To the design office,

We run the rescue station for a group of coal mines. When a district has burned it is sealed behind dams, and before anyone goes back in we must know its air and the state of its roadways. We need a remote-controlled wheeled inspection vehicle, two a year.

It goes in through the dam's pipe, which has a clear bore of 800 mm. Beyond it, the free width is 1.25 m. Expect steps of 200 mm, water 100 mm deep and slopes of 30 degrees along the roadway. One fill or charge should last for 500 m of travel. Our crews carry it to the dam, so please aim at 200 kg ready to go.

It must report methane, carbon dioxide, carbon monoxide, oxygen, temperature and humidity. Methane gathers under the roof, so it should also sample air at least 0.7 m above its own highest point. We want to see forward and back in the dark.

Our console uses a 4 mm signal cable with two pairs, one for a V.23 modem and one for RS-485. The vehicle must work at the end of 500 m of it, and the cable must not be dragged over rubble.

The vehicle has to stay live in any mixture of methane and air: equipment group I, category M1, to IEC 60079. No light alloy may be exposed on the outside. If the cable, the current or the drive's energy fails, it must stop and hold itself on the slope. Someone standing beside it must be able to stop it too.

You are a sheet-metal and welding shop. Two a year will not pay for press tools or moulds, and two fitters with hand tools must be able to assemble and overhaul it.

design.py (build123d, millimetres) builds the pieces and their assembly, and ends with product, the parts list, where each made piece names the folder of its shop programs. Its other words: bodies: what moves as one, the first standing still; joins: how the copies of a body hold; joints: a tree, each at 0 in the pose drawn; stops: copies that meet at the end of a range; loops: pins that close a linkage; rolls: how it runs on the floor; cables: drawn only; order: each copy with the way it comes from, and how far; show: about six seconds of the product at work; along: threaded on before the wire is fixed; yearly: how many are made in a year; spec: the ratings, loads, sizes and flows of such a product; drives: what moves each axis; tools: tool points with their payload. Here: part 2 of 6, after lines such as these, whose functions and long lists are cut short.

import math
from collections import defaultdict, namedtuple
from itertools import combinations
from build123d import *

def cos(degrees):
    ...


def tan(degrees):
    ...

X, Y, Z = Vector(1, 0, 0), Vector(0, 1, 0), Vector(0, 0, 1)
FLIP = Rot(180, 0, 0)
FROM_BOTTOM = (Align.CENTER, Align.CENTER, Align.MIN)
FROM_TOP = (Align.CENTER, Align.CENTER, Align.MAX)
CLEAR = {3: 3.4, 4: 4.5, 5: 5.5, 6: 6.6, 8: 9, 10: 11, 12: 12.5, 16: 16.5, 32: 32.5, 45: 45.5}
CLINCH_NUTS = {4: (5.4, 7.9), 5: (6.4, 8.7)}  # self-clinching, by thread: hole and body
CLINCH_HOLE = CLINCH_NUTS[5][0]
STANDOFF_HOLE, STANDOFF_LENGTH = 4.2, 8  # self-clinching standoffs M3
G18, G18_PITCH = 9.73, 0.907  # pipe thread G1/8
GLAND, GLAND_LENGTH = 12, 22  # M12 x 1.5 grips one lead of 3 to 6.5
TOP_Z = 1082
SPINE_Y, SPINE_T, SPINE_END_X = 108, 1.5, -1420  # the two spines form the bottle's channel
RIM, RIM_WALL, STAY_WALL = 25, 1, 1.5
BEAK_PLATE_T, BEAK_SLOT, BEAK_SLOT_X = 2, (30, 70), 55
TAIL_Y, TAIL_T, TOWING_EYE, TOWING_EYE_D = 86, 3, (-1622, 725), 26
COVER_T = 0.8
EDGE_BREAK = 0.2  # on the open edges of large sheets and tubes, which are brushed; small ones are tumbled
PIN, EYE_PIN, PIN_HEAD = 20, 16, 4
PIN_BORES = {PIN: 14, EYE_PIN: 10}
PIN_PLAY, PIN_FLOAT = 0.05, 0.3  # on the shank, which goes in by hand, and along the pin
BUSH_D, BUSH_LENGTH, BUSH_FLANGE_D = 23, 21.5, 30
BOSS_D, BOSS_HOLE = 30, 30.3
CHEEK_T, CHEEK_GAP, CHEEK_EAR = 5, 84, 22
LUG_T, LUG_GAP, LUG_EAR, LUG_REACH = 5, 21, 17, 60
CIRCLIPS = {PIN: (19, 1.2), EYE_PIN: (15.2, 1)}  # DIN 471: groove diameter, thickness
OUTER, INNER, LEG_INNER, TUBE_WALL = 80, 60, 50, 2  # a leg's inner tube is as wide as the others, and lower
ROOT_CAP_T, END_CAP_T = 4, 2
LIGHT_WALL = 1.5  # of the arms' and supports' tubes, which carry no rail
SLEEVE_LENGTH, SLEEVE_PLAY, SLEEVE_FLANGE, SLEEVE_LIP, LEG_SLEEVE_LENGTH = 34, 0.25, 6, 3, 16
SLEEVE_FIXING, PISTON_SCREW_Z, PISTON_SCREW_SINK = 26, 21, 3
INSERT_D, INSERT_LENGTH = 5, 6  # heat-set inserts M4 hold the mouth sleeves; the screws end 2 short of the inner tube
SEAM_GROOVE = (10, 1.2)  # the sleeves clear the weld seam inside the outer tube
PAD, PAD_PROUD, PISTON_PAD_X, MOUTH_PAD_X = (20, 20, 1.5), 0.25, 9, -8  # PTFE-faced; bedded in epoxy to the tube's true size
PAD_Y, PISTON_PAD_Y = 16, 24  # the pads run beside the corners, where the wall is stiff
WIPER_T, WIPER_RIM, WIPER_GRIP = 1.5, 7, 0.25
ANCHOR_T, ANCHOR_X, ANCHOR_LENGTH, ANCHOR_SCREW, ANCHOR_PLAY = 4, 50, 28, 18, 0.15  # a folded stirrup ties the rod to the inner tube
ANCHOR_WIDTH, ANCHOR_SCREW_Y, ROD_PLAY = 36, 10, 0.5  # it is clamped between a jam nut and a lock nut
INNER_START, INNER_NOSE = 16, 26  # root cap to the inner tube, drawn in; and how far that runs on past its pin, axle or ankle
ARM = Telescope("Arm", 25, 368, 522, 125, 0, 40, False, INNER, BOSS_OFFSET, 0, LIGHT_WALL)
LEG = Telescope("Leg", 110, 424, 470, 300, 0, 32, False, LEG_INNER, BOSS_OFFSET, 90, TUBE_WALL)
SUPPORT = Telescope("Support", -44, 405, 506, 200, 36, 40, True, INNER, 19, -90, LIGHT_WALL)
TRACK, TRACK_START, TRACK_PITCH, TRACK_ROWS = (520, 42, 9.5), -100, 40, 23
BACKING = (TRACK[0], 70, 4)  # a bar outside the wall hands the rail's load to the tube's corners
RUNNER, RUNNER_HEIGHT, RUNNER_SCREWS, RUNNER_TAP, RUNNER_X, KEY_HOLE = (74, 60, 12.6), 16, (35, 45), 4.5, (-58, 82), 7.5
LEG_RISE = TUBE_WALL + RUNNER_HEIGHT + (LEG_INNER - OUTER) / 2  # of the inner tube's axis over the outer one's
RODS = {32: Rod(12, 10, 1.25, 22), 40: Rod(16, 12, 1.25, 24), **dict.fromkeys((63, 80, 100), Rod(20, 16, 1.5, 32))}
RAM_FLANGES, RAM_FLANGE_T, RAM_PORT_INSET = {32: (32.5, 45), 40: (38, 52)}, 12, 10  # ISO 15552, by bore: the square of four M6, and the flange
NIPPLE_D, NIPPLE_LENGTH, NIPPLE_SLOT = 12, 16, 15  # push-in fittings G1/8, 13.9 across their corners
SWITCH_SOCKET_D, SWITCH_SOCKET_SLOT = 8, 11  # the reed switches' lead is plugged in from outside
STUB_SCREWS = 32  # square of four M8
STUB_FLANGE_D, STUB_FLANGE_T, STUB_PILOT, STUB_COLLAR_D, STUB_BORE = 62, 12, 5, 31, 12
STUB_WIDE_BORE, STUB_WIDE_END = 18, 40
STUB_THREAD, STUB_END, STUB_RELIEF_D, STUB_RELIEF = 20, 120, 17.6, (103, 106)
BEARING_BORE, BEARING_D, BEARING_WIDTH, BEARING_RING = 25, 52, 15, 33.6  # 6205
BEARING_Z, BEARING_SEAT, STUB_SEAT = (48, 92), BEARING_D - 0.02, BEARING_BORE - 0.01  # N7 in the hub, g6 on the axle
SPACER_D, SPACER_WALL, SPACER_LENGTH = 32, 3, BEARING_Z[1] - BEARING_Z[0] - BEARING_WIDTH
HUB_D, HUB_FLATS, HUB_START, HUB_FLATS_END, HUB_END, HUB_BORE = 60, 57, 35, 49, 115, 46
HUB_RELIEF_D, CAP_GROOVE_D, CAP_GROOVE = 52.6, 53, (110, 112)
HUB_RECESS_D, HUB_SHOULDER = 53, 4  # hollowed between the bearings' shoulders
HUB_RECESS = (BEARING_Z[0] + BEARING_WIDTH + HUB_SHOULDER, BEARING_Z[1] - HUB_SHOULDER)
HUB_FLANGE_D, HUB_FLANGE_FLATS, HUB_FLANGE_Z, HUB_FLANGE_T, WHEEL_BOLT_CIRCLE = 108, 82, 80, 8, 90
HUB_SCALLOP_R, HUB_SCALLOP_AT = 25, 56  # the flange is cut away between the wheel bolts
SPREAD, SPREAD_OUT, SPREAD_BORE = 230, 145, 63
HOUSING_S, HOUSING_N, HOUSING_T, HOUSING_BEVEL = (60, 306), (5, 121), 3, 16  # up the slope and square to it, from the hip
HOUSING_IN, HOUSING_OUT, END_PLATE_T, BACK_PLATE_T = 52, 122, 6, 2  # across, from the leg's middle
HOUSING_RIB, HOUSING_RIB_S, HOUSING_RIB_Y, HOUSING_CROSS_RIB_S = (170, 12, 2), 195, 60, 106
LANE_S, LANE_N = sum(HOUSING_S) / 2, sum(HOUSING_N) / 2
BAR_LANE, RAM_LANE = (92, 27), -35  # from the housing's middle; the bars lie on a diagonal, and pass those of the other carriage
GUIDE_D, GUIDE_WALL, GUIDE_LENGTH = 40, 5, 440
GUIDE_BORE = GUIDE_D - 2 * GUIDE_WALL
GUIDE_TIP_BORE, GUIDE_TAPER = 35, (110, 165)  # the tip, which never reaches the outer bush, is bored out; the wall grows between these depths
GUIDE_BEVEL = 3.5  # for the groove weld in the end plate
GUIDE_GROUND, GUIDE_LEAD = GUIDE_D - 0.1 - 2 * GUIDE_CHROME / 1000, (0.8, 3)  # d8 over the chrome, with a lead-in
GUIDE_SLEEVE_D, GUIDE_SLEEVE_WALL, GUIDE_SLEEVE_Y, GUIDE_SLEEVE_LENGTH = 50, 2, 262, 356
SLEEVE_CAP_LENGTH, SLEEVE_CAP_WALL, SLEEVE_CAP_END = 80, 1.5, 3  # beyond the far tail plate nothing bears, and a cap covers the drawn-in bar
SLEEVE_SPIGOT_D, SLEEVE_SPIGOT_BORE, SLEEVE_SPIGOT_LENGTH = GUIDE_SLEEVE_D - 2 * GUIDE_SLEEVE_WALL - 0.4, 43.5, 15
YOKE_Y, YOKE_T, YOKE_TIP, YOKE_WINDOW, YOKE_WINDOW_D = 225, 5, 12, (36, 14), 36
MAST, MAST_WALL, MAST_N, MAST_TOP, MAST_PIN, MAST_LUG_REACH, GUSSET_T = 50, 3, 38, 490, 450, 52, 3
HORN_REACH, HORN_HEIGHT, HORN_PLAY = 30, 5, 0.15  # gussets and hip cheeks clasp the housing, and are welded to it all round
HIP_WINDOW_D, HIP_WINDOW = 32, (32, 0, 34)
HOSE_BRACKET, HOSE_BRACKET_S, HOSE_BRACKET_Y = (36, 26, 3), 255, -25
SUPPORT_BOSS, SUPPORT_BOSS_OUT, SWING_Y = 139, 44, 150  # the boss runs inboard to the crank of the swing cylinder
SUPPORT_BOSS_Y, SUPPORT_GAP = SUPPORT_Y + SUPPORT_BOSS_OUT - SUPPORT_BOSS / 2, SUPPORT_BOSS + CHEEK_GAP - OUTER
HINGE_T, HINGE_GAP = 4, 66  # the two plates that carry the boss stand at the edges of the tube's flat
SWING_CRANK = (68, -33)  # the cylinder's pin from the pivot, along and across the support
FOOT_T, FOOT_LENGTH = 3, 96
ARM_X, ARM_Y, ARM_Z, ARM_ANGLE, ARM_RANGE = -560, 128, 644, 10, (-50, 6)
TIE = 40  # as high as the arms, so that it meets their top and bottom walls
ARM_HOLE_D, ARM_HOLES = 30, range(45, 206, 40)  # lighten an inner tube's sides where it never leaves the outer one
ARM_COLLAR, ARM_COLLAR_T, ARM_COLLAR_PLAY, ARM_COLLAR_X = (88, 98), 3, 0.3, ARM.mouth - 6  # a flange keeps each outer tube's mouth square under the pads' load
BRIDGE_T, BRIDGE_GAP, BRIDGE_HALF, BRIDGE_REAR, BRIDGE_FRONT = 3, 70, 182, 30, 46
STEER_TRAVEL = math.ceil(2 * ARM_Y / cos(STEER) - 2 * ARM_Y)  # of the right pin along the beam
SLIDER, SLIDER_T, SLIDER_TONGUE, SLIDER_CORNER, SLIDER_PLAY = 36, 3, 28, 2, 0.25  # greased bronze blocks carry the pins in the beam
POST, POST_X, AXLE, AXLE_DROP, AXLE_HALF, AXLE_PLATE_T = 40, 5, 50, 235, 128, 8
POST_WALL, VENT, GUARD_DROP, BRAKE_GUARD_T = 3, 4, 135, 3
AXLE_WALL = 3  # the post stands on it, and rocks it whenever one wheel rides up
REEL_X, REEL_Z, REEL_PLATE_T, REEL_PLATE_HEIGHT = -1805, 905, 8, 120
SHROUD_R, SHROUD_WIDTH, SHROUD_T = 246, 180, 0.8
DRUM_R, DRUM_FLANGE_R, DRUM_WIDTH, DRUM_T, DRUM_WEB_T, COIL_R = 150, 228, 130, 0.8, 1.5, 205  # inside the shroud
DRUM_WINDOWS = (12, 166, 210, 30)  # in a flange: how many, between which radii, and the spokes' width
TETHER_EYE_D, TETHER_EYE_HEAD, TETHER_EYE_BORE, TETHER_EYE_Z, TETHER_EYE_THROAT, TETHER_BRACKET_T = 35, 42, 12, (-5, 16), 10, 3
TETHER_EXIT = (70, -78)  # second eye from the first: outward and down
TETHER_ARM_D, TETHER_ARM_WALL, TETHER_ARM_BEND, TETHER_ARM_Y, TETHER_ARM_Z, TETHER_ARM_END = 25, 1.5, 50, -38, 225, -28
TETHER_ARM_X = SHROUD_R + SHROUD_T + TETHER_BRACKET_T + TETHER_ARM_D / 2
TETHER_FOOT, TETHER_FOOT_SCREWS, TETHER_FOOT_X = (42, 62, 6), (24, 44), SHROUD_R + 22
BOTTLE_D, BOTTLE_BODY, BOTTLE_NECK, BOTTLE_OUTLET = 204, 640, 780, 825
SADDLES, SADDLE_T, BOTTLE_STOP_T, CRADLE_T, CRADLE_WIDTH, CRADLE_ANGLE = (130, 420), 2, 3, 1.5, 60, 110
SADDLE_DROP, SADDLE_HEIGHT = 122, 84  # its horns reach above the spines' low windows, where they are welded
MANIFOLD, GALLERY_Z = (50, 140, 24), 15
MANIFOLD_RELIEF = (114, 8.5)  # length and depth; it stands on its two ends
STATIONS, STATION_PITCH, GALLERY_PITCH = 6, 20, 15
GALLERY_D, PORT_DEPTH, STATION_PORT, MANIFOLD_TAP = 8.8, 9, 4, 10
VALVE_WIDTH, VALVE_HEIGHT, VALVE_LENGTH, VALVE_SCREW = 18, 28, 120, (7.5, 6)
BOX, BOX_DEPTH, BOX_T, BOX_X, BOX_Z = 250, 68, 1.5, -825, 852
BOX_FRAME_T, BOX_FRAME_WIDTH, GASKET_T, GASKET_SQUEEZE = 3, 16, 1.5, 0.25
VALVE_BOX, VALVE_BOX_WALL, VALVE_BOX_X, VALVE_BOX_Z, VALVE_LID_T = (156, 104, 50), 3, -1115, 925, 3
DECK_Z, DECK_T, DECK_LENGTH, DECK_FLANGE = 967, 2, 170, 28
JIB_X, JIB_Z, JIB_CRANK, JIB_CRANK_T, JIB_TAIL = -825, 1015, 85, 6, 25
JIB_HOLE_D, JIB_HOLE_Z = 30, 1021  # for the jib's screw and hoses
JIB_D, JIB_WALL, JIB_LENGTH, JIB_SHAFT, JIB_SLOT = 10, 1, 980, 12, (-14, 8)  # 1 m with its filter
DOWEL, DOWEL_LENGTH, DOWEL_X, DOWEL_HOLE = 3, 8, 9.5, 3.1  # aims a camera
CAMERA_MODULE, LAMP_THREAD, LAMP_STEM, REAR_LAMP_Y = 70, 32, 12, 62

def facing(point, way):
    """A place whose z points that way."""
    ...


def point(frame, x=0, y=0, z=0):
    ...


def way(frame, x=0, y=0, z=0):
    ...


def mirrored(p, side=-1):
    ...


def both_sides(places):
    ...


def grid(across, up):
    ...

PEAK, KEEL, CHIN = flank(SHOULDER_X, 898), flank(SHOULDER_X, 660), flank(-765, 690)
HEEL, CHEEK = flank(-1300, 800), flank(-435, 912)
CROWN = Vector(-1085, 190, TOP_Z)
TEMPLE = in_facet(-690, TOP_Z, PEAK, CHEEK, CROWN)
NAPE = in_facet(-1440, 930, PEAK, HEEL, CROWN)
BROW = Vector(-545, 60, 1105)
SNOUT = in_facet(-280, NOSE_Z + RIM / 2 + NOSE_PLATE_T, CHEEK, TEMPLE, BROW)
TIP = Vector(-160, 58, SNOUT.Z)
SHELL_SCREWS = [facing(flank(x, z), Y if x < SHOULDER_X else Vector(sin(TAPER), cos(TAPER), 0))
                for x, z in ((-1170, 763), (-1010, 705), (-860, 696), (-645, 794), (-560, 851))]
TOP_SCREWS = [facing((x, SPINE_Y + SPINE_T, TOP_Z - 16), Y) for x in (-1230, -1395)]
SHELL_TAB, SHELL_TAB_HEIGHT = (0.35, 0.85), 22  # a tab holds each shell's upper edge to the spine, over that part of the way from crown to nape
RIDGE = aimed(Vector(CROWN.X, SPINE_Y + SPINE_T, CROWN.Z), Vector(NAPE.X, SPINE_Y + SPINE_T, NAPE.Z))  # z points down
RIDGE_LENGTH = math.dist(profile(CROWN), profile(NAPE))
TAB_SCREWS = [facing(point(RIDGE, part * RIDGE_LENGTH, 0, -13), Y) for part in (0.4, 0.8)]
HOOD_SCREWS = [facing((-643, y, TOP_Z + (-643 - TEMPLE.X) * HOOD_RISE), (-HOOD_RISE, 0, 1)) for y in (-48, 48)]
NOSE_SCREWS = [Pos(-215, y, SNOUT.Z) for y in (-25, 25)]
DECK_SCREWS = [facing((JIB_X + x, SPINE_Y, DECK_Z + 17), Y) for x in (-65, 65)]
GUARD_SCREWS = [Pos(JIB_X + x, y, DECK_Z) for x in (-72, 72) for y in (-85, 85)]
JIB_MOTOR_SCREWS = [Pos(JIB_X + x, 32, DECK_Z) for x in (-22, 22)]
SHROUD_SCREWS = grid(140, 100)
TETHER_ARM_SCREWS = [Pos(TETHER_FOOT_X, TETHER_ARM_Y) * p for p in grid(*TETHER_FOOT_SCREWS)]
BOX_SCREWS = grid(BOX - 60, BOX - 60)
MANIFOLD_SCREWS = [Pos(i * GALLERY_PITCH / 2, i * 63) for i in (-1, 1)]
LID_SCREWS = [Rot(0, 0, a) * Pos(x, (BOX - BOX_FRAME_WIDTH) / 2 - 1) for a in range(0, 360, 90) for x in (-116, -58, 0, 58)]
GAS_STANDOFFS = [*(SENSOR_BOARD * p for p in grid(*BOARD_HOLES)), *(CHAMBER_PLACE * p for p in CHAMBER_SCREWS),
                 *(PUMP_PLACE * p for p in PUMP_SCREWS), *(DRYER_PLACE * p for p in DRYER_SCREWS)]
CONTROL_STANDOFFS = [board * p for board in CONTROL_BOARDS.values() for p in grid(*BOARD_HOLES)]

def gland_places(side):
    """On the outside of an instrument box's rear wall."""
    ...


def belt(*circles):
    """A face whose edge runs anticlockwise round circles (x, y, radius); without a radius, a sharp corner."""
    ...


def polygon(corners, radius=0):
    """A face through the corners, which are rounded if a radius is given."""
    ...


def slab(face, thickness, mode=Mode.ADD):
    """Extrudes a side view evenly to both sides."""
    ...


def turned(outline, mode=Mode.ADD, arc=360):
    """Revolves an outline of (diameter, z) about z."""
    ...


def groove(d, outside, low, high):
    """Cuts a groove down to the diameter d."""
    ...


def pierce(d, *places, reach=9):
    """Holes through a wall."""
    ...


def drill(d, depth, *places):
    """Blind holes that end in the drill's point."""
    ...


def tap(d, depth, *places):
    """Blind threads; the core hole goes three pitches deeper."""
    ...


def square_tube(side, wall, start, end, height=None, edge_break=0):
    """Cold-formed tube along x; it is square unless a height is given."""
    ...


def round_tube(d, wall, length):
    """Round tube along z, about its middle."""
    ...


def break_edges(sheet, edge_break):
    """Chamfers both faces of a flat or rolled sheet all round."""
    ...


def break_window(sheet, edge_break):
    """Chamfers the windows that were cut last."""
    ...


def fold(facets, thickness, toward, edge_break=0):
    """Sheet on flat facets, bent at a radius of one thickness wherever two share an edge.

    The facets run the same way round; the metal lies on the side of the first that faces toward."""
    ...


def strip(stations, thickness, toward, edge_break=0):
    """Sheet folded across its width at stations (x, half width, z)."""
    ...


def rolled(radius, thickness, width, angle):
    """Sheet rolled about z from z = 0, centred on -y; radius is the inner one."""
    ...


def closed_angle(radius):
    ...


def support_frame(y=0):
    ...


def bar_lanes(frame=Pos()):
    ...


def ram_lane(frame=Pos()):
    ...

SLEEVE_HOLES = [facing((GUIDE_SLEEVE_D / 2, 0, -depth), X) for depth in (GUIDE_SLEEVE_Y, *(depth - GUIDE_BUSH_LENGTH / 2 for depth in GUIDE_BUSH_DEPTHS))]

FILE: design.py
def make_guide_sleeve():
    """Its mouth lies on z = 0."""
    with BuildPart() as sleeve:
        Cylinder(GUIDE_SLEEVE_D / 2, GUIDE_SLEEVE_LENGTH, align=FROM_TOP)
        Hole(GUIDE_SLEEVE_D / 2 - GUIDE_SLEEVE_WALL)
        pierce(VENT, *SLEEVE_HOLES)
    return sleeve.part


def make_sleeve_cap():
    """Its shoulder bears on the sleeve's end, on z = 0."""
    bore, floor = GUIDE_SLEEVE_D - 2 * SLEEVE_CAP_WALL, SLEEVE_CAP_LENGTH - SLEEVE_CAP_END
    with BuildPart() as cap:
        turned([(SLEEVE_SPIGOT_BORE, -SLEEVE_SPIGOT_LENGTH), (SLEEVE_SPIGOT_D, -SLEEVE_SPIGOT_LENGTH), (SLEEVE_SPIGOT_D, 0), (GUIDE_SLEEVE_D, 0), (GUIDE_SLEEVE_D, SLEEVE_CAP_LENGTH),
                (0, SLEEVE_CAP_LENGTH), (0, floor), (bore, floor), (bore, 2 * SLEEVE_CAP_END), (SLEEVE_SPIGOT_BORE, SLEEVE_CAP_WALL)])
        chamfer(cap.edges().group_by(Axis.Z)[0].sort_by(SortBy.RADIUS)[-1], 0.5)
        fillet(cap.edges().group_by(Axis.Z)[-1], 2)
    return cap.part


def make_yoke():
    """Ties the mouths of a carriage's two sleeves together, round its cylinder. It reaches half round each, and clears the housing as they do."""
    (s, n), r = BAR_LANE, GUIDE_SLEEVE_D / 2
    ring = (RAM_LANE, 0, n + r)
    with BuildPart() as yoke:
        extrude(belt((-s - r, YOKE_TIP - n), (YOKE_TIP - s, -n - r), ring, (s + YOKE_TIP, n - r), (s - YOKE_TIP, n + r), ring), amount=YOKE_T, dir=Z)
        pierce(GUIDE_SLEEVE_D + 0.2, *bar_lanes())
        pierce(barrel_d(SPREAD_BORE) + 1.5, ram_lane())
        pierce(YOKE_WINDOW_D, Pos(*YOKE_WINDOW))
    return yoke.part


def make_cross_stay():
    with BuildPart() as stay:
        square_tube(RIM, STAY_WALL, -SPINE_Y, SPINE_Y)
    return stay.part


def stub_seat(*places):
    """Pilot bore and four M8 for a stub axle, through a plate."""
    pierce(BUSH_D, *places)
    pierce(8, *(p * q for p in places for q in grid(STUB_SCREWS, STUB_SCREWS)))


def make_reel_plate(edge_break=EDGE_BREAK):
    """It reaches past the shroud on the right, to carry the tether's arm."""
    x, y, tip = TAIL_Y + TAIL_T + 5, REEL_PLATE_HEIGHT / 2, TETHER_FOOT_X + TETHER_FOOT[0] / 2
    low, high = (TETHER_ARM_Y + i * TETHER_FOOT[1] / 2 for i in (-1, 1))
    neck = tip - TETHER_FOOT[0]
    with BuildPart() as plate:
        with BuildSketch():
            add(polygon([(-x, -y), (x, -y), (neck - 20, low + 9), (neck, low), (tip, low), (tip, high), (neck, high), (neck - 20, high - 9), (x, high - 9), (x, y), (-x, y)], 6))
            with Locations((-56, 0), (56, 0)):
                SlotOverall(76, 40, rotation=90, mode=Mode.SUBTRACT)
        extrude(amount=-REEL_PLATE_T)
        break_edges(plate, edge_break)
        stub_seat(Pos())
        pierce(5, *SHROUD_SCREWS)
        pierce(6, *TETHER_ARM_SCREWS)
    return plate.part


REAR_LAMP = facing((-62, REAR_LAMP_Y, -46), -X)


def make_rear_camera_plate():
    half, x = TAIL_Y + TAIL_T + 3, REAR_LAMP.position.X + BEAK_PLATE_T
    near, far = Vector(x, REAR_LAMP_Y - 24, -BEAK_PLATE_T), Vector(x, half, -BEAK_PLATE_T)
    base = [Vector(u, v, -BEAK_PLATE_T) for u, v in ((30, half), (30, -half), (-40, -half), (-40, near.Y))] + [near, far]
    with BuildPart() as plate:
        fold([base, [far, near, near - Z * 68, far - Z * 68]], BEAK_PLATE_T, Z)
        pierce(CLEAR[10], Pos())
        pierce(DOWEL_HOLE, Pos(-DOWEL_X, 0))
        pierce(CLEAR[LAMP_THREAD], REAR_LAMP)
    return plate.part


def make_saddle():
    with BuildPart() as saddle:
        with BuildSketch():
            with Locations((0, -SADDLE_DROP)):
                Rectangle(2 * SPINE_Y, SADDLE_HEIGHT, align=(Align.CENTER, Align.MIN))
            Circle(BOTTLE_D / 2 + CRADLE_T, mode=Mode.SUBTRACT)
        extrude(amount=SADDLE_T)
    return saddle.part


def make_bottle_stop():
    with BuildPart() as stop:
        Box(2 * SPINE_Y, 50, BOTTLE_STOP_T, align=FROM_TOP)
    return stop.part


def make_cradle():
    with BuildPart() as cradle:
        rolled(BOTTLE_D / 2, CRADLE_T, CRADLE_WIDTH, CRADLE_ANGLE)
    return cradle.part


# ================================================================ covers
def make_left_lower_shell(edge_break=EDGE_BREAK):
    with BuildPart() as shell:
        fold([[HEEL, KEEL, PEAK], [KEEL, CHIN, CHEEK, PEAK]], COVER_T, Y, edge_break)
        pierce(CLEAR[5], *SHELL_SCREWS)
    return shell.part


def make_right_lower_shell(edge_break=EDGE_BREAK):
    return mirror(make_left_lower_shell(edge_break), Plane.XZ)


def make_left_upper_shell(edge_break=EDGE_BREAK):
    fore, aft = (CROWN + (p - CROWN).normalized() * 5 for p in (PEAK, NAPE))  # relief where two folds meet
    start, end = (point(RIDGE, part * RIDGE_LENGTH) for part in SHELL_TAB)
    up, gap = way(RIDGE, z=-1) * SHELL_TAB_HEIGHT, 4 * Y
    inner = [Vector(aft.X, start.Y, aft.Z) + gap, start + gap, start, end, end + gap, point(RIDGE, RIDGE_LENGTH) + gap]
    with BuildPart() as shell:
        fold([[PEAK, CHEEK, TEMPLE, fore], [HEEL, PEAK, fore, aft, NAPE], [NAPE, aft, *inner], [end, start, start + up, end + up]], COVER_T, Y, edge_break)
        pierce(CLEAR[5], *TAB_SCREWS, reach=3)
    return shell.part


def make_right_upper_shell(edge_break=EDGE_BREAK):
    return mirror(make_left_upper_shell(edge_break), Plane.XZ)


def make_hood(edge_break=EDGE_BREAK):
    with BuildPart() as hood:
        strip([TEMPLE, BROW, SNOUT, TIP], COVER_T, Z, edge_break)
        pierce(CLEAR[5], *HOOD_SCREWS, *NOSE_SCREWS)
    return hood.part


def hood_side_place(side):
    a, b, c = (mirrored(p, side) for p in (CHEEK, TEMPLE, BROW))
    out = (b - a).cross(c - a).normalized() * side
    return Plane(origin=a + out * COVER_T / 2, x_dir=b - a, z_dir=out * side).location


def make_hood_side(edge_break=EDGE_BREAK):
    local = Plane(hood_side_place(1))
    with BuildPart() as plate:
        extrude(polygon([tuple(local.to_local_coords(p))[:2] for p in (CHEEK, TEMPLE, BROW, SNOUT)]), amount=COVER_T / 2, both=True)
        break_edges(plate, edge_break)
    return plate.part


def make_top_cover(edge_break=EDGE_BREAK):
    edge, gap = SPINE_Y + SPINE_T, 0.5
    start, end = Vector(CROWN.X - 8, edge, TOP_Z), Vector(SPINE_END_X, edge, TOP_Z)
    relief = [Vector(x, y, TOP_Z) for x, y in ((CROWN.X, edge - 5), (start.X, edge - 5))]
    half = [TEMPLE - X * gap - Y * gap, CROWN - Y * gap, *relief, start, end]
    flange = [end, start, start - Z * 28, end - Z * 28]
    with BuildPart() as cover:
        fold([half + [mirrored(p) for p in half[::-1]], flange, [mirrored(p) for p in flange[::-1]]], COVER_T, Z, edge_break)
        pierce(CLEAR[5], *both_sides(TOP_SCREWS))
        with BuildSketch(Plane.XY.offset(TOP_Z)):  # the jib's crank swings in this slot
            with Locations((JIB_X + 40, sum(JIB_SLOT) / 2)):
                RectangleRounded(130, JIB_SLOT[1] - JIB_SLOT[0], 4)
        extrude(amount=COVER_T, mode=Mode.SUBTRACT)
        break_window(cover, edge_break)
    return cover.part


# ================================================================ pivots
def pin_groove(d, grip):
    return -grip - PIN_FLOAT - CIRCLIPS[d][1] - 0.1, -grip - PIN_FLOAT


def pin_outline(d, grip):
    """From the tip to the head, which bears on z = 0."""
    shank, end = d - PIN_PLAY, pin_groove(d, grip)[0] - 3
    return [(shank - 2, end), (shank, end + 1), (shank, 0), (d + 6, 0), (d + 6, PIN_HEAD - 0.5), (d + 5, PIN_HEAD)]


def pin(d, grip):
    outline, (low, high) = pin_outline(d, grip), pin_groove(d, grip)
    with BuildPart() as made:
        turned([(PIN_BORES[d], outline[0][1]), *outline, (PIN_BORES[d], PIN_HEAD)])
        groove(CIRCLIPS[d][0], d, low, high)
    return made.part


GRIPS = {"Pivot pin": (PIN, CHEEK_GAP + 2 * CHEEK_T), "Support pin": (PIN, SUPPORT_GAP + 2 * CHEEK_T), "Steering pin": (PIN, BRIDGE_GAP + 2 * BRIDGE_T),
         "Eye pin": (EYE_PIN, LUG_GAP + 2 * LUG_T)}


def make_pivot_pin():
    return pin(*GRIPS["Pivot pin"])


def make_support_pin():
    return pin(*GRIPS["Support pin"])


def make_steering_pin():
    return pin(*GRIPS["Steering pin"])


def make_eye_pin():
    return pin(*GRIPS["Eye pin"])


def bush_boss(length, *key_holes):
    with BuildPart() as boss:
        Cylinder(BOSS_D / 2, length)
        Hole(BUSH_D / 2)
        chamfer(boss.edges().filter_by(GeomType.CIRCLE).group_by(SortBy.RADIUS)[0], 0.5)
        if key_holes:
            pierce(KEY_HOLE, *key_holes, reach=BOSS_D)
    return boss.part


def make_pivot_boss():
    return bush_boss(OUTER)


# the key for two of the support cylinder's screws passes through the boss
BOSS_KEY_HOLES = [facing((0, 0, SUPPORT_BOSS / 2 - SUPPORT_BOSS_OUT + i * RAM_FLANGES[SUPPORT.bore][0] / 2), X) for i in (-1, 1)]


def make_support_boss():
    return bush_boss(SUPPORT_BOSS, *BOSS_KEY_HOLES)


def make_steering_boss():
    return bush_boss(INNER)


# ================================================================ telescopes: x along the tube, from the pivot
def rise(t):
    return LEG_RISE if t is LEG else 0


def mouth_screws(t):
    back, turn = (LEG_SLEEVE_LENGTH / 2, 90) if t is LEG else (SLEEVE_FIXING, 0)
    return [Rot(turn, 0, 0) * facing((t.mouth - back, i * PAD_Y, i * OUTER / 2), i * Z) for i in (-1, 1)]


def mouth_inserts(t):
    """In the sleeve's frame."""
    return lifted([Pos(-t.mouth, 0) * p for p in mouth_screws(t)], -t.wall - SLEEVE_PLAY)


def piston_screws(start, y):
    return [facing((start + SLEEVE_FIXING, i * y, i * PISTON_SCREW_Z), i * Y) for i in (-1, 1)]


def anchor_screws(t, start):
    """On the outside of the inner tube."""
    return [facing((start + ANCHOR_SCREW, y, i * t.inner / 2), i * Z) for y in (-ANCHOR_SCREW_Y, ANCHOR_SCREW_Y) for i in (-1, 1)]


TRACK_PLACE = Pos(TRACK_START, 0, TUBE_WALL - OUTER / 2)
TRACK_SCREWS = [facing((TRACK_START + x, i * TRACK_ROWS / 2, -OUTER / 2), -Z) for x in range(TRACK_PITCH // 2, TRACK[0], TRACK_PITCH) for i in (-1, 1)]


def runner_screws(z):
    return [Pos(x, 0, z) * p for x in RUNNER_X for p in grid(*RUNNER_SCREWS)]

def outer_tube(t):
    with BuildPart() as tube:
        square_tube(OUTER, t.wall, -t.root, t.mouth)
        pierce(CLEAR[4], *mouth_screws(t), *(TRACK_SCREWS if t is LEG else []), reach=4)
    return tube.part


def inner_tube(t, edge_break=0):
    start = INNER_START - t.root
    with BuildPart() as tube:
        square_tube(INNER, t.wall, start, t.reach + INNER_NOSE, t.inner, edge_break)
        pierce(CLEAR[5], *anchor_screws(t, t.reach - ANCHOR_X), reach=4)
        if t is LEG:
            pierce(CLEAR[4], *runner_screws(-t.inner / 2), reach=4)
            pierce(KEY_HOLE, *runner_screws(t.inner / 2), reach=4)
        else:
            pierce(CLINCH_HOLE, *piston_screws(start, t.inner / 2), reach=4)
        if t is ARM:
            pierce(BOSS_HOLE, facing((t.reach, 0, 0), Y), reach=t.inner)
            pierce(ARM_HOLE_D, *(Pos(x, 0) for x in ARM_HOLES), reach=t.inner)
    return tube.part


def make_arm_outer_tube():
    return outer_tube(ARM)


def make_leg_outer_tube():
    return outer_tube(LEG)


def make_backing_bar(edge_break=EDGE_BREAK):
    with BuildPart() as bar:
        with BuildSketch(Plane.XY.offset(-OUTER / 2)):
            with Locations((TRACK_START + TRACK[0] / 2, 0)):
                RectangleRounded(*BACKING[:2], 4)
        extrude(amount=-BACKING[2])
        break_edges(bar, edge_break)
        pierce(CLEAR[4], *TRACK_SCREWS)
    return bar.part


def make_support_outer_tube():
    return outer_tube(SUPPORT)


def make_arm_inner_tube():
    return inner_tube(ARM)


def make_leg_inner_tube(edge_break=EDGE_BREAK):
    return inner_tube(LEG, edge_break)


def make_support_inner_tube():
    return inner_tube(SUPPORT)


def make_root_cap():
    """The cross passes a cylinder's fittings and socket; the four slots take either bolt square."""
    (small, _), (large, flange) = RAM_FLANGES.values()
    with BuildPart() as cap:
        with BuildSketch(Plane.YZ):
            RectangleRounded(OUTER, OUTER, 2 * TUBE_WALL)
            for width, turn in ((NIPPLE_SLOT, 90), (SWITCH_SOCKET_SLOT, 0)):
                SlotCenterToCenter(flange - 2 * RAM_PORT_INSET, width, rotation=turn, mode=Mode.SUBTRACT)
            with PolarLocations((small + large) / 4 / cos(45), 4, 45):
                SlotCenterToCenter((large - small) / 2 / cos(45), CLEAR[6], mode=Mode.SUBTRACT)
        extrude(amount=-ROOT_CAP_T)
    return cap.part


def end_cap(width, height, wall=TUBE_WALL):
    with BuildPart() as cap:
        with BuildSketch(Plane.YZ):
            RectangleRounded(width - wall, height - wall, 2 * wall)
        extrude(amount=END_CAP_T)
    return cap.part


def make_large_cap():
    return end_cap(INNER, INNER, LIGHT_WALL)


def make_leg_cap():
    return end_cap(INNER, LEG_INNER)


def make_small_cap():
    return end_cap(MAST, MAST)


def rod_anchor(t):
    """The rod's jam nut bears on x = 0. Its legs are folded to suit the tube's true bore."""
    half, z = ANCHOR_WIDTH / 2, t.inner / 2 - t.wall - ANCHOR_PLAY - ANCHOR_T
    with BuildPart() as anchor:
        strip([(ANCHOR_LENGTH, half, z), (ANCHOR_T, half, z), (ANCHOR_T, half, -z), (ANCHOR_LENGTH, half, -z)], ANCHOR_T, Z)
        pierce(RODS[t.bore].thread + ROD_PLAY, along_x(0, 0, -rise(t)))
        pierce(5, *anchor_screws(t, 0))
    return anchor.part


def make_rod_anchor():
    return rod_anchor(ARM)


def make_leg_rod_anchor():
    return rod_anchor(LEG)


def sleeve_outside(t):
    return OUTER - 2 * t.wall - 2 * SLEEVE_PLAY


SLEEVE_INSIDE, PISTON_SIDE = INNER + 2 * SLEEVE_PLAY, sleeve_outside(ARM) - 2 * PAD_PROUD
FOUR_FACES = [Rot(a, 0, 0) for a in range(0, 360, 90)]
# the pads' backs; z toward the tube on which they run
PISTON_PADS = [face * Pos(PISTON_PAD_X, i * PISTON_PAD_Y, sleeve_outside(ARM) / 2 - PAD[2]) for face in FOUR_FACES for i in (-1, 1)]
MOUTH_PADS = [face * Pos(MOUTH_PAD_X, i * PAD_Y, SLEEVE_INSIDE / 2 + PAD[2]) * FLIP for face in FOUR_FACES for i in (-1, 1)]


def pad_pockets(places):
    with Locations(*places):
        Box(PAD[0] + 0.5, PAD[1] + 0.5, PAD[2], align=FROM_BOTTOM, mode=Mode.SUBTRACT)


def seam_grooves(t):
    with Locations(*(face * Pos(0, 0, OUTER / 2 - t.wall) for face in FOUR_FACES)):
        Box(3 * SLEEVE_LENGTH, *SEAM_GROOVE, align=FROM_TOP, mode=Mode.SUBTRACT)


def mouth_sleeve(t, length, gap, pads):
    with BuildPart() as sleeve:
        with BuildSketch(Plane.YZ):
            RectangleRounded(sleeve_outside(t), sleeve_outside(t), 3)
        extrude(amount=-length)
        chamfer(sleeve.edges().group_by(Axis.X)[0], 1)
        seam_grooves(t)
        with BuildSketch(Plane.YZ):
            RectangleRounded(OUTER, OUTER, 2 * t.wall)
        extrude(amount=SLEEVE_FLANGE)
        for room, depth in ((gap, SLEEVE_FLANGE + length), (WIPER_RIM + 0.25, WIPER_T)):
            with BuildSketch(Plane.YZ.offset(SLEEVE_FLANGE)):
                with Locations((0, rise(t))):
                    RectangleRounded(INNER + 2 * room, t.inner + 2 * room, 2 * t.wall)
            extrude(amount=-depth, mode=Mode.SUBTRACT)
        if pads:
            pad_pockets(pads)
        else:  # rail and runner reach up to the flange
            Box(length, INNER + 2 * gap, OUTER, align=(Align.MAX, Align.CENTER, Align.MAX), mode=Mode.SUBTRACT)
        pierce(INSERT_D, *mouth_inserts(t), reach=14)
    return sleeve.part


def make_mouth_sleeve():
    return mouth_sleeve(ARM, SLEEVE_LENGTH, SLEEVE_PLAY + PAD_PROUD, MOUTH_PADS)


def make_leg_mouth_sleeve():
    return mouth_sleeve(LEG, LEG_SLEEVE_LENGTH, 1.5, [])


def wiper(t):
    with BuildPart() as lip:
        with BuildSketch(Plane.YZ):
            RectangleRounded(INNER + 2 * WIPER_RIM, t.inner + 2 * WIPER_RIM, 2 * t.wall)
            RectangleRounded(INNER - 2 * WIPER_GRIP, t.inner - 2 * WIPER_GRIP, 2 * t.wall - WIPER_GRIP, mode=Mode.SUBTRACT)
        extrude(amount=-WIPER_T)
    return lip.part


def make_wiper():
    return wiper(ARM)


def make_leg_wiper():
    return wiper(LEG)


def make_piston_sleeve():
    with BuildPart() as sleeve:
        with BuildSketch(Plane.YZ.offset(-SLEEVE_LIP)):
            RectangleRounded(PISTON_SIDE, PISTON_SIDE, 3)
        extrude(amount=SLEEVE_LENGTH + SLEEVE_LIP)
        chamfer(sleeve.edges().group_by(Axis.X)[0], 1)
        seam_grooves(ARM)
        for side, depth in ((SLEEVE_INSIDE, SLEEVE_LENGTH), (INNER - 3, -SLEEVE_LIP)):
            with BuildSketch(Plane.YZ):
                RectangleRounded(side, side, 2 * ARM.wall)
            extrude(amount=depth, mode=Mode.SUBTRACT)
        pad_pockets(PISTON_PADS)
        with Locations(*piston_screws(0, PISTON_SIDE / 2)):
            CounterBoreHole(CLEAR[5] / 2, 5.5, PISTON_SCREW_SINK, 10)
    return sleeve.part


def make_support_hinge():
    """Slips over the boss, and lies on the root cap and the tube."""
    cap, top = -SUPPORT.root - ROOT_CAP_T, OUTER / 2 - SUPPORT.offset
    with BuildPart() as hinge:
        slab(belt((0, 0, CHEEK_EAR), (cap, -SUPPORT.offset - 16), (cap, top), (cap + 40, top), (cap + 40, top + 5), (cap + 4, top + 7)), HINGE_T)
        pierce(BOSS_HOLE, facing((0, 0, 0), Y))
    return hinge.part


def make_swing_lug():
    with BuildPart() as crank:
        slab(belt((0, 0, CHEEK_EAR), (*SWING_CRANK, LUG_EAR)), LUG_T)
        pierce(BOSS_HOLE, facing((0, 0, 0), Y))
        pierce(EYE_PIN, facing((SWING_CRANK[0], 0, SWING_CRANK[1]), Y))
    return crank.part


ANKLE = point(support_frame(), SUPPORT.reach + SUPPORT.out, 0, -SUPPORT.offset)


def make_foot():
    sole, half = FOOT_T - ANKLE.Z, INNER / 2
    heel, toe = Vector(-FOOT_LENGTH / 2, half, sole), Vector(FOOT_LENGTH / 2, half, sole)
    cheek = [heel, toe, toe + Z * 18, Vector(19, half, 33), Vector(-29, half, 24), heel + Z * 18]
    with BuildPart() as foot:
        fold([[toe, heel, mirrored(heel), mirrored(toe)], cheek, [mirrored(p) for p in cheek[::-1]]], FOOT_T, -Z)
    return foot.part


# ================================================================ rear carriages: x up the slope, z square to it, from the hip
def housing_section():
    """The corners of the housing's inside, about the middle of its lanes."""
    s, n = (HOUSING_S[1] - HOUSING_S[0]) / 2 - HOUSING_T, (HOUSING_N[1] - HOUSING_N[0]) / 2
    half = [(s, -n), (s, n - HOUSING_T - HOUSING_BEVEL), (s - HOUSING_BEVEL, n - HOUSING_T)]
    return half + [(-x, z) for x, z in half[::-1]]


def make_housing():
    half = (HOUSING_IN + HOUSING_OUT) / 2
    with BuildPart() as housing:
        strip([(s, half, LANE_N + n) for s, n in housing_section()], HOUSING_T, X)
        with BuildSketch(Plane.XY.offset(HOUSING_N[1])):  # clears the spread cylinder's hoses when drawn in
            with Locations((0, half)):
                RectangleRounded(112, 124, 10)
        extrude(amount=-HOUSING_T, mode=Mode.SUBTRACT)
    return housing.part


def make_housing_back():
    """Between mast and hip, where it takes the lift's thrust, it has no holes."""
    with BuildPart() as plate:
        with BuildSketch():
            Rectangle(HOUSING_S[1] - HOUSING_S[0] - 2 * HOUSING_T, HOUSING_IN + HOUSING_OUT)
            with Locations((0, -40)), GridLocations(76, 0, 3, 1):
                Circle(30, mode=Mode.SUBTRACT)
        extrude(amount=BACK_PLATE_T)
    return plate.part


def make_housing_end():
    with BuildPart() as plate:
        with BuildSketch() as outline:
            Rectangle(HOUSING_S[1] - HOUSING_S[0], HOUSING_N[1] - HOUSING_N[0])
            chamfer(outline.vertices().group_by(Axis.Y)[-1], HOUSING_BEVEL + 2)
        extrude(amount=END_PLATE_T)
        pierce(GUIDE_D + 0.1, *bar_lanes())
        pierce(RODS[SPREAD_BORE].thread + ROD_PLAY, ram_lane())
    return plate.part


def make_housing_rib():
    length, height, thickness = HOUSING_RIB
    with BuildPart() as rib:
        with BuildSketch(Plane.XZ):
            Trapezoid(length, height, 30, align=(Align.CENTER, Align.MIN))
        extrude(amount=thickness / 2, both=True)
    return rib.part


def make_hose_bracket():
    width, height, thickness = HOSE_BRACKET
    with BuildPart() as bracket:
        with BuildSketch(Plane.YZ):
            RectangleRounded(width, 2 * height, 8)
            RectangleRounded(width - 10, 2 * height - 10, 3, mode=Mode.SUBTRACT)
            Rectangle(width, height, align=(Align.CENTER, Align.MAX), mode=Mode.SUBTRACT)
        extrude(amount=thickness / 2, both=True)
    return bracket.part


def guide_bar_outline():
    return [(GUIDE_GROUND - GUIDE_LEAD[0], -GUIDE_LENGTH / 2), (GUIDE_GROUND, GUIDE_LEAD[1] - GUIDE_LENGTH / 2), (GUIDE_GROUND, GUIDE_LENGTH / 2)]


def guide_bar_bore():
    """From the tip to the end of the taper."""
    return [(d, depth - GUIDE_LENGTH / 2) for d, depth in ((GUIDE_TIP_BORE, 0), (GUIDE_TIP_BORE, GUIDE_TAPER[0]), (GUIDE_BORE, GUIDE_TAPER[1]))]


def make_guide_bar():
    with BuildPart() as bar:
        turned([*guide_bar_outline(), (GUIDE_BORE, GUIDE_LENGTH / 2), *guide_bar_bore()[::-1]])
        chamfer(bar.edges().group_by(Axis.Z)[-1].sort_by(SortBy.RADIUS)[-1], GUIDE_BEVEL)
    return bar.part


def make_bar_wiper():
    return make_ring(GUIDE_GROUND - 2 * WIPER_GRIP, GUIDE_SLEEVE_D, WIPER_T)


def make_mast():
    with BuildPart() as mast:
        square_tube(MAST, MAST_WALL, 0, MAST_TOP - HOUSING_S[1])
    return mast.part


def housing_horns(wall, inward):
    """The edge of a plate that stands on one of the housing's walls, from above. Its two horns hand the load to the housing's top and back."""
    back, top, bevel = HOUSING_N[0] - HORN_PLAY, HOUSING_N[1], HOUSING_BEVEL + HOUSING_T * (1 - tan(45 / 2))
    corners = [(bevel / 2, top + HORN_HEIGHT), (HORN_REACH, top + HORN_HEIGHT), (HORN_REACH, top), (bevel, top), (0, top - bevel),
               (0, back), (HORN_REACH, back), (HORN_REACH, back - HORN_HEIGHT), (0, back - HORN_HEIGHT)]
    return [(wall + inward * s, n) for s, n in corners]


def make_mast_gusset():
    flat = MAST / 2 - 2 * MAST_WALL
    with BuildPart() as gusset:
        slab(polygon([(60, MAST_N - flat), (60, MAST_N + flat), (0, HOUSING_N[1] + 2), *housing_horns(0, -1)]), GUSSET_T)
    return gusset.part


def make_hip_cheek():
    with BuildPart() as cheek:
        slab(belt(*reversed(housing_horns(HOUSING_S[0], 1)[:-1]), (0, 0, CHEEK_EAR)), CHEEK_T)
        pierce(PIN, facing((0, 0, 0), Y))
        pierce(HIP_WINDOW_D, facing(HIP_WINDOW, Y))
    return cheek.part


# ================================================================ arms and bridge
def make_arm_tie():
    with BuildPart() as tie:
        square_tube(TIE, TUBE_WALL, OUTER / 2 - ARM_Y, ARM_Y - OUTER / 2, OUTER)
    return tie.part


def make_arm_collar():
    """Its sides are narrow, to pass the beak rail when the bridge is right up."""
    with BuildPart() as collar:
        with BuildSketch(Plane.YZ):
            RectangleRounded(*ARM_COLLAR, 6)
            RectangleRounded(OUTER + ARM_COLLAR_PLAY, OUTER + ARM_COLLAR_PLAY, 2 * ARM.wall, mode=Mode.SUBTRACT)
        extrude(amount=ARM_COLLAR_T)
    return collar.part


def make_bridge_beam(edge_break=EDGE_BREAK):
    z, window = BRIDGE_GAP / 2, SLIDER_TONGUE + SLIDER_PLAY
    with BuildPart() as beam:
        strip([(-BRIDGE_REAR, BRIDGE_HALF, z), (BRIDGE_FRONT, BRIDGE_HALF, z), (BRIDGE_FRONT, BRIDGE_HALF, -z), (-BRIDGE_REAR, BRIDGE_HALF, -z)], BRIDGE_T, Z, edge_break)
        with BuildSketch():  # the left slide blocks lie still; the right ones run along as the bridge turns
            for y, travel in ((ARM_Y, 0), (-ARM_Y - STEER_TRAVEL / 2, STEER_TRAVEL)):
                with Locations((0, y)):
                    RectangleRounded(window, window + travel, 1.5)
        extrude(amount=BRIDGE_GAP, both=True, mode=Mode.SUBTRACT)
        break_window(beam, edge_break)
        with BuildSketch():  # the post passes the lower flange and is welded to both
            with Locations((POST_X, 0)):
                RectangleRounded(POST + 0.5, POST + 0.5, 2 * POST_WALL)
        extrude(amount=-BRIDGE_GAP, mode=Mode.SUBTRACT)
        pierce(CLEAR[LAMP_THREAD], facing((BRIDGE_FRONT, 0, 0), X))
    return beam.part


def make_slide_block():
    """Its shoulder, on z = 0, carries the beam's flange."""
    with BuildPart() as block:
        Box(SLIDER, SLIDER, SLIDER_T, align=FROM_TOP)
        with BuildSketch():
            RectangleRounded(SLIDER_TONGUE, SLIDER_TONGUE, SLIDER_CORNER)
        extrude(amount=BRIDGE_T)
        pierce(PIN, Pos())
        chamfer(block.edges().filter_by(GeomType.CIRCLE).group_by(SortBy.RADIUS)[-1], 0.5)
    return block.part


def make_bridge_post():
    with BuildPart() as post:
        square_tube(POST, POST_WALL, -BRIDGE_GAP / 2, AXLE_DROP - AXLE / 2)
        pierce(VENT, Pos(GUARD_DROP + 35, 0), reach=POST)
    return post.part


def make_axle_tube():
    with BuildPart() as tube:
        square_tube(AXLE, AXLE_WALL, AXLE_PLATE_T - AXLE_HALF, AXLE_HALF - AXLE_PLATE_T)
    return tube.part


def make_axle_plate():
    with BuildPart() as plate:
        with BuildSketch():
            RectangleRounded(INNER + 4, INNER + 4, 6)
        extrude(amount=-AXLE_PLATE_T)
        stub_seat(Pos())
    return plate.part


def make_brake_guard():
    with BuildPart() as guard:
        extrude(belt((-10, -112, 10), (28, -30, 14), (28, 30, 14), (-10, 112, 10), (-26, 30, 10), (-26, -30, 10)), amount=BRAKE_GUARD_T, dir=Z)
        with BuildSketch():
            RectangleRounded(POST + 0.2, POST + 0.2, 2 * POST_WALL)
        extrude(amount=BRAKE_GUARD_T, mode=Mode.SUBTRACT)
    return guard.part


# ================================================================ hubs: z outward from the stub axle's mounting face
def stub_outlines():
    """The pilot and the spindle, each from its end to the flange's rim."""
    pilot, seat_end = BUSH_D - 0.05, STUB_RELIEF[0]
    return ([(pilot - 1, -STUB_PILOT), (pilot, 0.5 - STUB_PILOT), (pilot, 0), (STUB_FLANGE_D, 0)],
            [(STUB_THREAD - 2, STUB_END), (STUB_THREAD, STUB_END - 1), (STUB_THREAD, seat_end), (STUB_SEAT - 1, seat_end), (STUB_SEAT, seat_end - 0.5),
             (STUB_SEAT, BEARING_Z[0]), (STUB_COLLAR_D, BEARING_Z[0]), (STUB_COLLAR_D, STUB_FLANGE_T), (STUB_FLANGE_D, STUB_FLANGE_T)])


def make_stub_axle():
    pilot, spindle = stub_outlines()
    with BuildPart() as stub:
        turned([(STUB_BORE, -STUB_PILOT), *pilot, *spindle[::-1], (STUB_BORE, STUB_END)])
        drill(STUB_WIDE_BORE, STUB_PILOT + STUB_WIDE_END, Pos(0, 0, -STUB_PILOT) * FLIP)
        groove(STUB_RELIEF_D, STUB_THREAD, *STUB_RELIEF)
        pierce(CLEAR[8], *grid(STUB_SCREWS, STUB_SCREWS), reach=STUB_FLANGE_T)
    return stub.part


def wheel_bolts(z=0):
    return [Rot(0, 0, a) * Pos(WHEEL_BOLT_CIRCLE / 2, 0, z) for a in range(45, 360, 90)]


def hub_outlines():
    """Outside and bore of the inner and of the outer end, each from that end inward."""
    outsides = [[(HUB_D - 1, end), (HUB_D, end + lead), (HUB_D, flange), (HUB_FLANGE_D, flange)]
                for end, lead, flange in ((HUB_START, 0.5, HUB_FLANGE_Z - HUB_FLANGE_T), (HUB_END, -0.5, HUB_FLANGE_Z))]
    seat, shoulder = BEARING_Z[0], BEARING_Z[0] + BEARING_WIDTH
    inner = [(HUB_RELIEF_D + 1, HUB_START), (HUB_RELIEF_D, HUB_START + 0.5), (HUB_RELIEF_D, seat - 3), (BEARING_SEAT, seat - 1), (BEARING_SEAT, shoulder), (HUB_BORE, shoulder)]
    outer = [(BEARING_D + 1, HUB_END), (BEARING_SEAT, HUB_END - 0.5), (BEARING_SEAT, BEARING_Z[1]), (HUB_BORE, BEARING_Z[1])]
    return (outsides[0], inner), (outsides[1], outer)


def make_hub():
    (inner_outside, inner_bore), (outer_outside, outer_bore) = hub_outlines()
    with BuildPart() as hub:
        turned([*inner_outside, *outer_outside[::-1], *outer_bore, *inner_bore[::-1]])
        groove(HUB_BORE, CAP_GROOVE_D - 0.5, *CAP_GROOVE)  # the cap snaps into it
        groove(HUB_BORE, HUB_RECESS_D - 0.5, *HUB_RECESS)
        with Locations(*(Rot(0, 0, a) * Pos((HUB_FLATS + 10) / 2, 0, HUB_FLATS_END) for a in range(0, 360, 60))):  # six flats drive the brake's rotor
            Box(10, HUB_D, HUB_FLATS_END, align=FROM_TOP, mode=Mode.SUBTRACT)
        Box(HUB_FLANGE_FLATS, HUB_FLANGE_FLATS, 2 * HUB_END, align=FROM_BOTTOM, mode=Mode.INTERSECT)
        with PolarLocations(HUB_SCALLOP_AT, 4):
            Cylinder(HUB_SCALLOP_R, HUB_END, align=FROM_BOTTOM, mode=Mode.SUBTRACT)
        pierce(10, *wheel_bolts(HUB_FLANGE_Z), reach=HUB_FLANGE_T)
    return hub.part


def make_bearing_spacer():
    return round_tube(SPACER_D, SPACER_WALL, SPACER_LENGTH)


# ================================================================ reel: z to the rear along its axis, y up
def spoked(count, inner, outer, spoke):
    """Cuts a ring of windows, with spokes between them."""
    with BuildSketch() as windows:
        Circle(outer)
        Circle(inner, mode=Mode.SUBTRACT)
        with PolarLocations(outer / 2, count):
            Rectangle(outer + 2, spoke, mode=Mode.SUBTRACT)
        fillet(windows.vertices(), 12)
    extrude(windows.sketch, amount=5, both=True, mode=Mode.SUBTRACT)


def make_shroud_disc(edge_break=EDGE_BREAK):
    with BuildPart() as disc:
        Cylinder(SHROUD_R, SHROUD_T, align=FROM_BOTTOM)
        break_edges(disc, edge_break)
        pierce(STUB_FLANGE_D + 2, Pos())
        pierce(CLEAR[5], *SHROUD_SCREWS)
    return disc.part


TETHER_INLET = facing((SHROUD_R + SHROUD_T, 0, HUB_FLANGE_Z), X)
TETHER_CORNER = Pos(SHROUD_R + SHROUD_T + TETHER_EXIT[0], TETHER_EXIT[1], SHROUD_WIDTH)
TETHER_OUTLET = Pos(0, TETHER_EXIT[1], TETHER_ARM_Z - TETHER_ARM_D / 2 - TETHER_BRACKET_T)
BAND_SCREW = facing((SHROUD_R + SHROUD_T, 0, SHROUD_WIDTH - 16), X)  # steadies the shroud's free edge on the arm


def make_shroud_band(edge_break=EDGE_BREAK):
    with BuildPart() as band:
        rolled(SHROUD_R, SHROUD_T, SHROUD_WIDTH, closed_angle(SHROUD_R))
        break_edges(band, edge_break)
        pierce(TETHER_EYE_D + 4, TETHER_INLET)
        pierce(CLEAR[5], BAND_SCREW)
    return band.part


def make_tether_bracket():
    x, z, eye = SHROUD_R + SHROUD_T + TETHER_BRACKET_T, SHROUD_WIDTH, TETHER_CORNER.position
    top, bottom = Vector(x, eye.Y + 22, z), Vector(x, eye.Y - 27, z)
    flank_plate = [bottom, top, *(Vector(x, y, z - back) for y, back in ((top.Y, 7), (10, 7), (27, 90), (27, 127), (TETHER_ARM_Y - 8, 127), (bottom.Y, 20)))]
    ear = [top, bottom, *(eye + Vector(p) for p in ((12, -27), (27, -12), (27, 12), (12, 27), (-12, 27))), top + X * 30]
    with BuildPart() as bracket:
        fold([flank_plate, ear], TETHER_BRACKET_T, -X)
        pierce(TETHER_EYE_D + 0.3, TETHER_INLET, TETHER_CORNER)
        pierce(5, BAND_SCREW)
    return bracket.part


TETHER_ARM_PATH = [Vector(TETHER_ARM_X, TETHER_ARM_Y, TETHER_FOOT[2]), Vector(TETHER_ARM_X, TETHER_ARM_Y, TETHER_ARM_Z), Vector(TETHER_ARM_END, TETHER_ARM_Y, TETHER_ARM_Z)]


def make_tether_arm():
    with BuildPart() as arm:
        with BuildLine() as path:
            FilletPolyline(*TETHER_ARM_PATH, radius=TETHER_ARM_BEND)
        with BuildSketch(Plane(origin=TETHER_ARM_PATH[0])):
            Circle(TETHER_ARM_D / 2)
            Circle(TETHER_ARM_D / 2 - TETHER_ARM_WALL, mode=Mode.SUBTRACT)
        sweep(path=path.line)
    return arm.part


def make_tether_arm_foot():
    with BuildPart() as foot:
        with BuildSketch():
            with Locations((TETHER_FOOT_X, TETHER_ARM_Y)):
                RectangleRounded(*TETHER_FOOT[:2], 6)
        extrude(amount=TETHER_FOOT[2])
        pierce(CLEAR[6], *TETHER_ARM_SCREWS)
    return foot.part


def make_outlet_plate():
    half, top = TETHER_EYE_HEAD / 2 + 4, TETHER_ARM_Y - TETHER_EXIT[1] + 8
    with BuildPart() as plate:
        extrude(belt((0, 0, half), (half, top), (-half, top)), amount=TETHER_BRACKET_T, dir=Z)
        pierce(TETHER_EYE_D + 0.3, Pos())
    return plate.part


def tether_eye_outlines():
    """The outside of the spigot and of the head, each from its end."""
    low, high = TETHER_EYE_Z
    return [(TETHER_EYE_D, low), (TETHER_EYE_D, 0), (TETHER_EYE_HEAD, 0)], [(TETHER_EYE_HEAD - 4, high), (TETHER_EYE_HEAD, high - 2)]


def make_tether_eye():
    spigot, head = tether_eye_outlines()
    with BuildPart() as eye:
        turned([*spigot, *head[::-1], *((TETHER_EYE_BORE, z) for z in TETHER_EYE_Z[::-1])])
        fillet(eye.edges().filter_by(GeomType.CIRCLE).group_by(SortBy.RADIUS)[0], TETHER_EYE_THROAT)
    return eye.part


def make_drum_web(edge_break=EDGE_BREAK):
    with BuildPart() as web:
        with BuildSketch():
            Circle(DRUM_R)
            Circle(HUB_D / 2 + 0.2, mode=Mode.SUBTRACT)
            with PolarLocations(100, 6):
                Circle(38, mode=Mode.SUBTRACT)
        extrude(amount=DRUM_WEB_T)
        break_edges(web, edge_break)
        pierce(CLEAR[10], *wheel_bolts())
    return web.part


DRUM_LEAD = facing((DRUM_R, 0, DRUM_WIDTH - 25), X)  # the tether's inner end passes to the slip ring


def make_drum_core():
    with BuildPart() as core:
        rolled(DRUM_R, DRUM_T, DRUM_WIDTH, closed_angle(DRUM_R))
        pierce(12, DRUM_LEAD)
    return core.part


def make_drum_flange(edge_break=EDGE_BREAK):
    with BuildPart() as flange:
        Cylinder(DRUM_FLANGE_R, DRUM_T, align=FROM_BOTTOM)
        Hole(DRUM_R - 4)
        spoked(*DRUM_WINDOWS)
        break_edges(flange, edge_break)
    return flange.part


# ================================================================ jib
def make_jib_deck():
    half, y = DECK_LENGTH / 2, SPINE_Y - DECK_T
    flange = [Vector(-half, y, 0), Vector(half, y, 0), Vector(half, y, DECK_FLANGE), Vector(-half, y, DECK_FLANGE)]
    local = Pos(-JIB_X, 0, -DECK_Z)
    with BuildPart() as deck:
        fold([[flange[1], flange[0], mirrored(flange[0]), mirrored(flange[1])], flange, [mirrored(p) for p in flange[::-1]]], DECK_T, -Z)
        pierce(CLINCH_HOLE, *(local * p for p in both_sides(DECK_SCREWS) + GUARD_SCREWS), reach=4)
        pierce(CLEAR[5], *(local * p for p in JIB_MOTOR_SCREWS))
    return deck.part


GUARD_FLANGE_T = 4

def make_jib_guard():
    """A faceted cap over the rotary actuator."""
    def octagon(x, y, cut, z):
        return Pos(0, 0, z) * polygon([(x, y - cut), (x - cut, y), (cut - x, y), (-x, y - cut), (-x, cut - y), (cut - x, -y), (x - cut, -y), (x, cut - y)])

    height, wall, local = 100, 2.5, Pos(-JIB_X, 0, -DECK_Z)
    with BuildPart() as guard:
        with BuildSketch():
            RectangleRounded(DECK_LENGTH - 6, 194, 8)
        extrude(amount=GUARD_FLANGE_T)
        loft([octagon(80, 95, 38, GUARD_FLANGE_T), octagon(36, 56, 8, height)], ruled=True)
        loft([octagon(80 - wall, 95 - wall, 38, -1), octagon(36 - wall, 56 - wall, 8, height - wall)], ruled=True, mode=Mode.SUBTRACT)
        with Locations((-20, sum(JIB_SLOT) / 2, GUARD_FLANGE_T + 4)):
            Box(DECK_LENGTH, JIB_SLOT[1] - JIB_SLOT[0], height, align=(Align.MIN, Align.CENTER, Align.MIN), mode=Mode.SUBTRACT)
        pierce(JIB_HOLE_D, *(facing((0, i * 75, JIB_HOLE_Z - DECK_Z), Y) for i in (-1, 1)), reach=20)
        pierce(CLEAR[5], *(local * p for p in GUARD_SCREWS), reach=5)
    return guard.part


def make_jib_crank():
    top = JIB_CRANK - JIB_D / 2
    with BuildPart() as crank:
        slab(belt((0, 0, 15), (10, top - 12), (JIB_TAIL - 6, top), (-30, top), (-8, top - 12)), JIB_CRANK_T)
        with BuildSketch(Plane.XZ):  # two flats of the shaft carry the torque
            Circle(JIB_SHAFT / 2 + 0.1)
            Rectangle(JIB_SHAFT - 2.8, JIB_SHAFT + 1, mode=Mode.INTERSECT)
        extrude(amount=JIB_CRANK_T, both=True, mode=Mode.SUBTRACT)
    return crank.part


def make_jib_tube():
    return round_tube(JIB_D, JIB_WALL, JIB_LENGTH)


# ================================================================ valves and instruments
def stations():
    return [(i - (STATIONS - 1) / 2) * STATION_PITCH for i in range(STATIONS)]


def valve_screws(z):
    return [Pos(i * VALVE_SCREW[0], i * VALVE_SCREW[1], z) for i in (-1, 1)]


def gallery_mouths(end=1):
    """Exhaust, supply and exhaust, at the outboard end or at the plugged one."""
    return [facing((i * GALLERY_PITCH, end * MANIFOLD[1] / 2, GALLERY_Z), end * Y) for i in (-1, 0, 1)]


def station_ports():
    return [Pos(i * GALLERY_PITCH, y, MANIFOLD[2]) for y in stations() for i in (-1, 0, 1)]


def station_screws():
    return [Pos(0, y) * p for y in stations() for p in valve_screws(MANIFOLD[2])]


def pipe_ports(*places):
    """G1/8 ports."""
    with Locations(*places):
        Cylinder(G18 / 2, PORT_DEPTH, align=FROM_TOP, mode=Mode.SUBTRACT)


def make_manifold():
    with BuildPart() as manifold:
        Box(*MANIFOLD, align=FROM_BOTTOM)
        Box(MANIFOLD[0], *MANIFOLD_RELIEF, align=FROM_BOTTOM, mode=Mode.SUBTRACT)
        pierce(GALLERY_D, *gallery_mouths(), reach=MANIFOLD[1] + 1)
        pipe_ports(*gallery_mouths(), *gallery_mouths(-1))
        drill(STATION_PORT, MANIFOLD[2] - GALLERY_Z, *station_ports())
        tap(3, MANIFOLD_TAP, *station_screws())
        tap(5, MANIFOLD_TAP, *(p * FLIP for p in MANIFOLD_SCREWS))
    return manifold.part


def tray(side, standoffs):
    inside, notch = BOX / 2 - BOX_T, 2 * BOX_T + 0.5
    base, walls = [], []
    for a in range(0, 360, 90):
        turn = Pos(0, 0, BOX_T) * Rot(0, 0, a)
        left, right, wide = point(turn, inside, notch - inside), point(turn, inside, inside - notch), inside - 0.15
        base += [left, right, point(turn, inside - notch, inside - notch)]
        walls.append([right, left, *(point(turn, inside, y, z) for y, z in (
            (notch - inside, notch), (-wide, notch), (-wide, BOX_DEPTH - BOX_T), (wide, BOX_DEPTH - BOX_T), (wide, notch), (inside - notch, notch)))])
    with BuildPart() as box:
        fold([base, *walls], BOX_T, -Z)
        pierce(CLEAR[5], *BOX_SCREWS)
        pierce(STANDOFF_HOLE, *standoffs)
        pierce(CLEAR[GLAND], *gland_places(side))
    return box.part


def make_control_tray():
    return tray(1, CONTROL_STANDOFFS)


def make_gas_tray():
    return tray(-1, GAS_STANDOFFS)


def box_plate(thickness, hole, window):
    with BuildPart() as plate:
        with BuildSketch():
            RectangleRounded(BOX, BOX, 2)
            if window:
                RectangleRounded(BOX - 2 * BOX_FRAME_WIDTH, BOX - 2 * BOX_FRAME_WIDTH, 6, mode=Mode.SUBTRACT)
        extrude(amount=thickness)
        pierce(hole, *LID_SCREWS)
    return plate.part


def make_box_frame():
    return box_plate(BOX_FRAME_T, CLINCH_NUTS[4][0], True)


def make_box_gasket():
    return box_plate(GASKET_T, CLEAR[4], True)


def make_box_lid():
    return box_plate(BOX_T, CLEAR[4], False)


VALVE_BOX_WAYS = [facing((x, -VALVE_BOX[1] / 2, 32), -Y) for x in (-40, 0, 40)]
VALVE_BOARD_Z = VALVE_BOX_WALL + 7
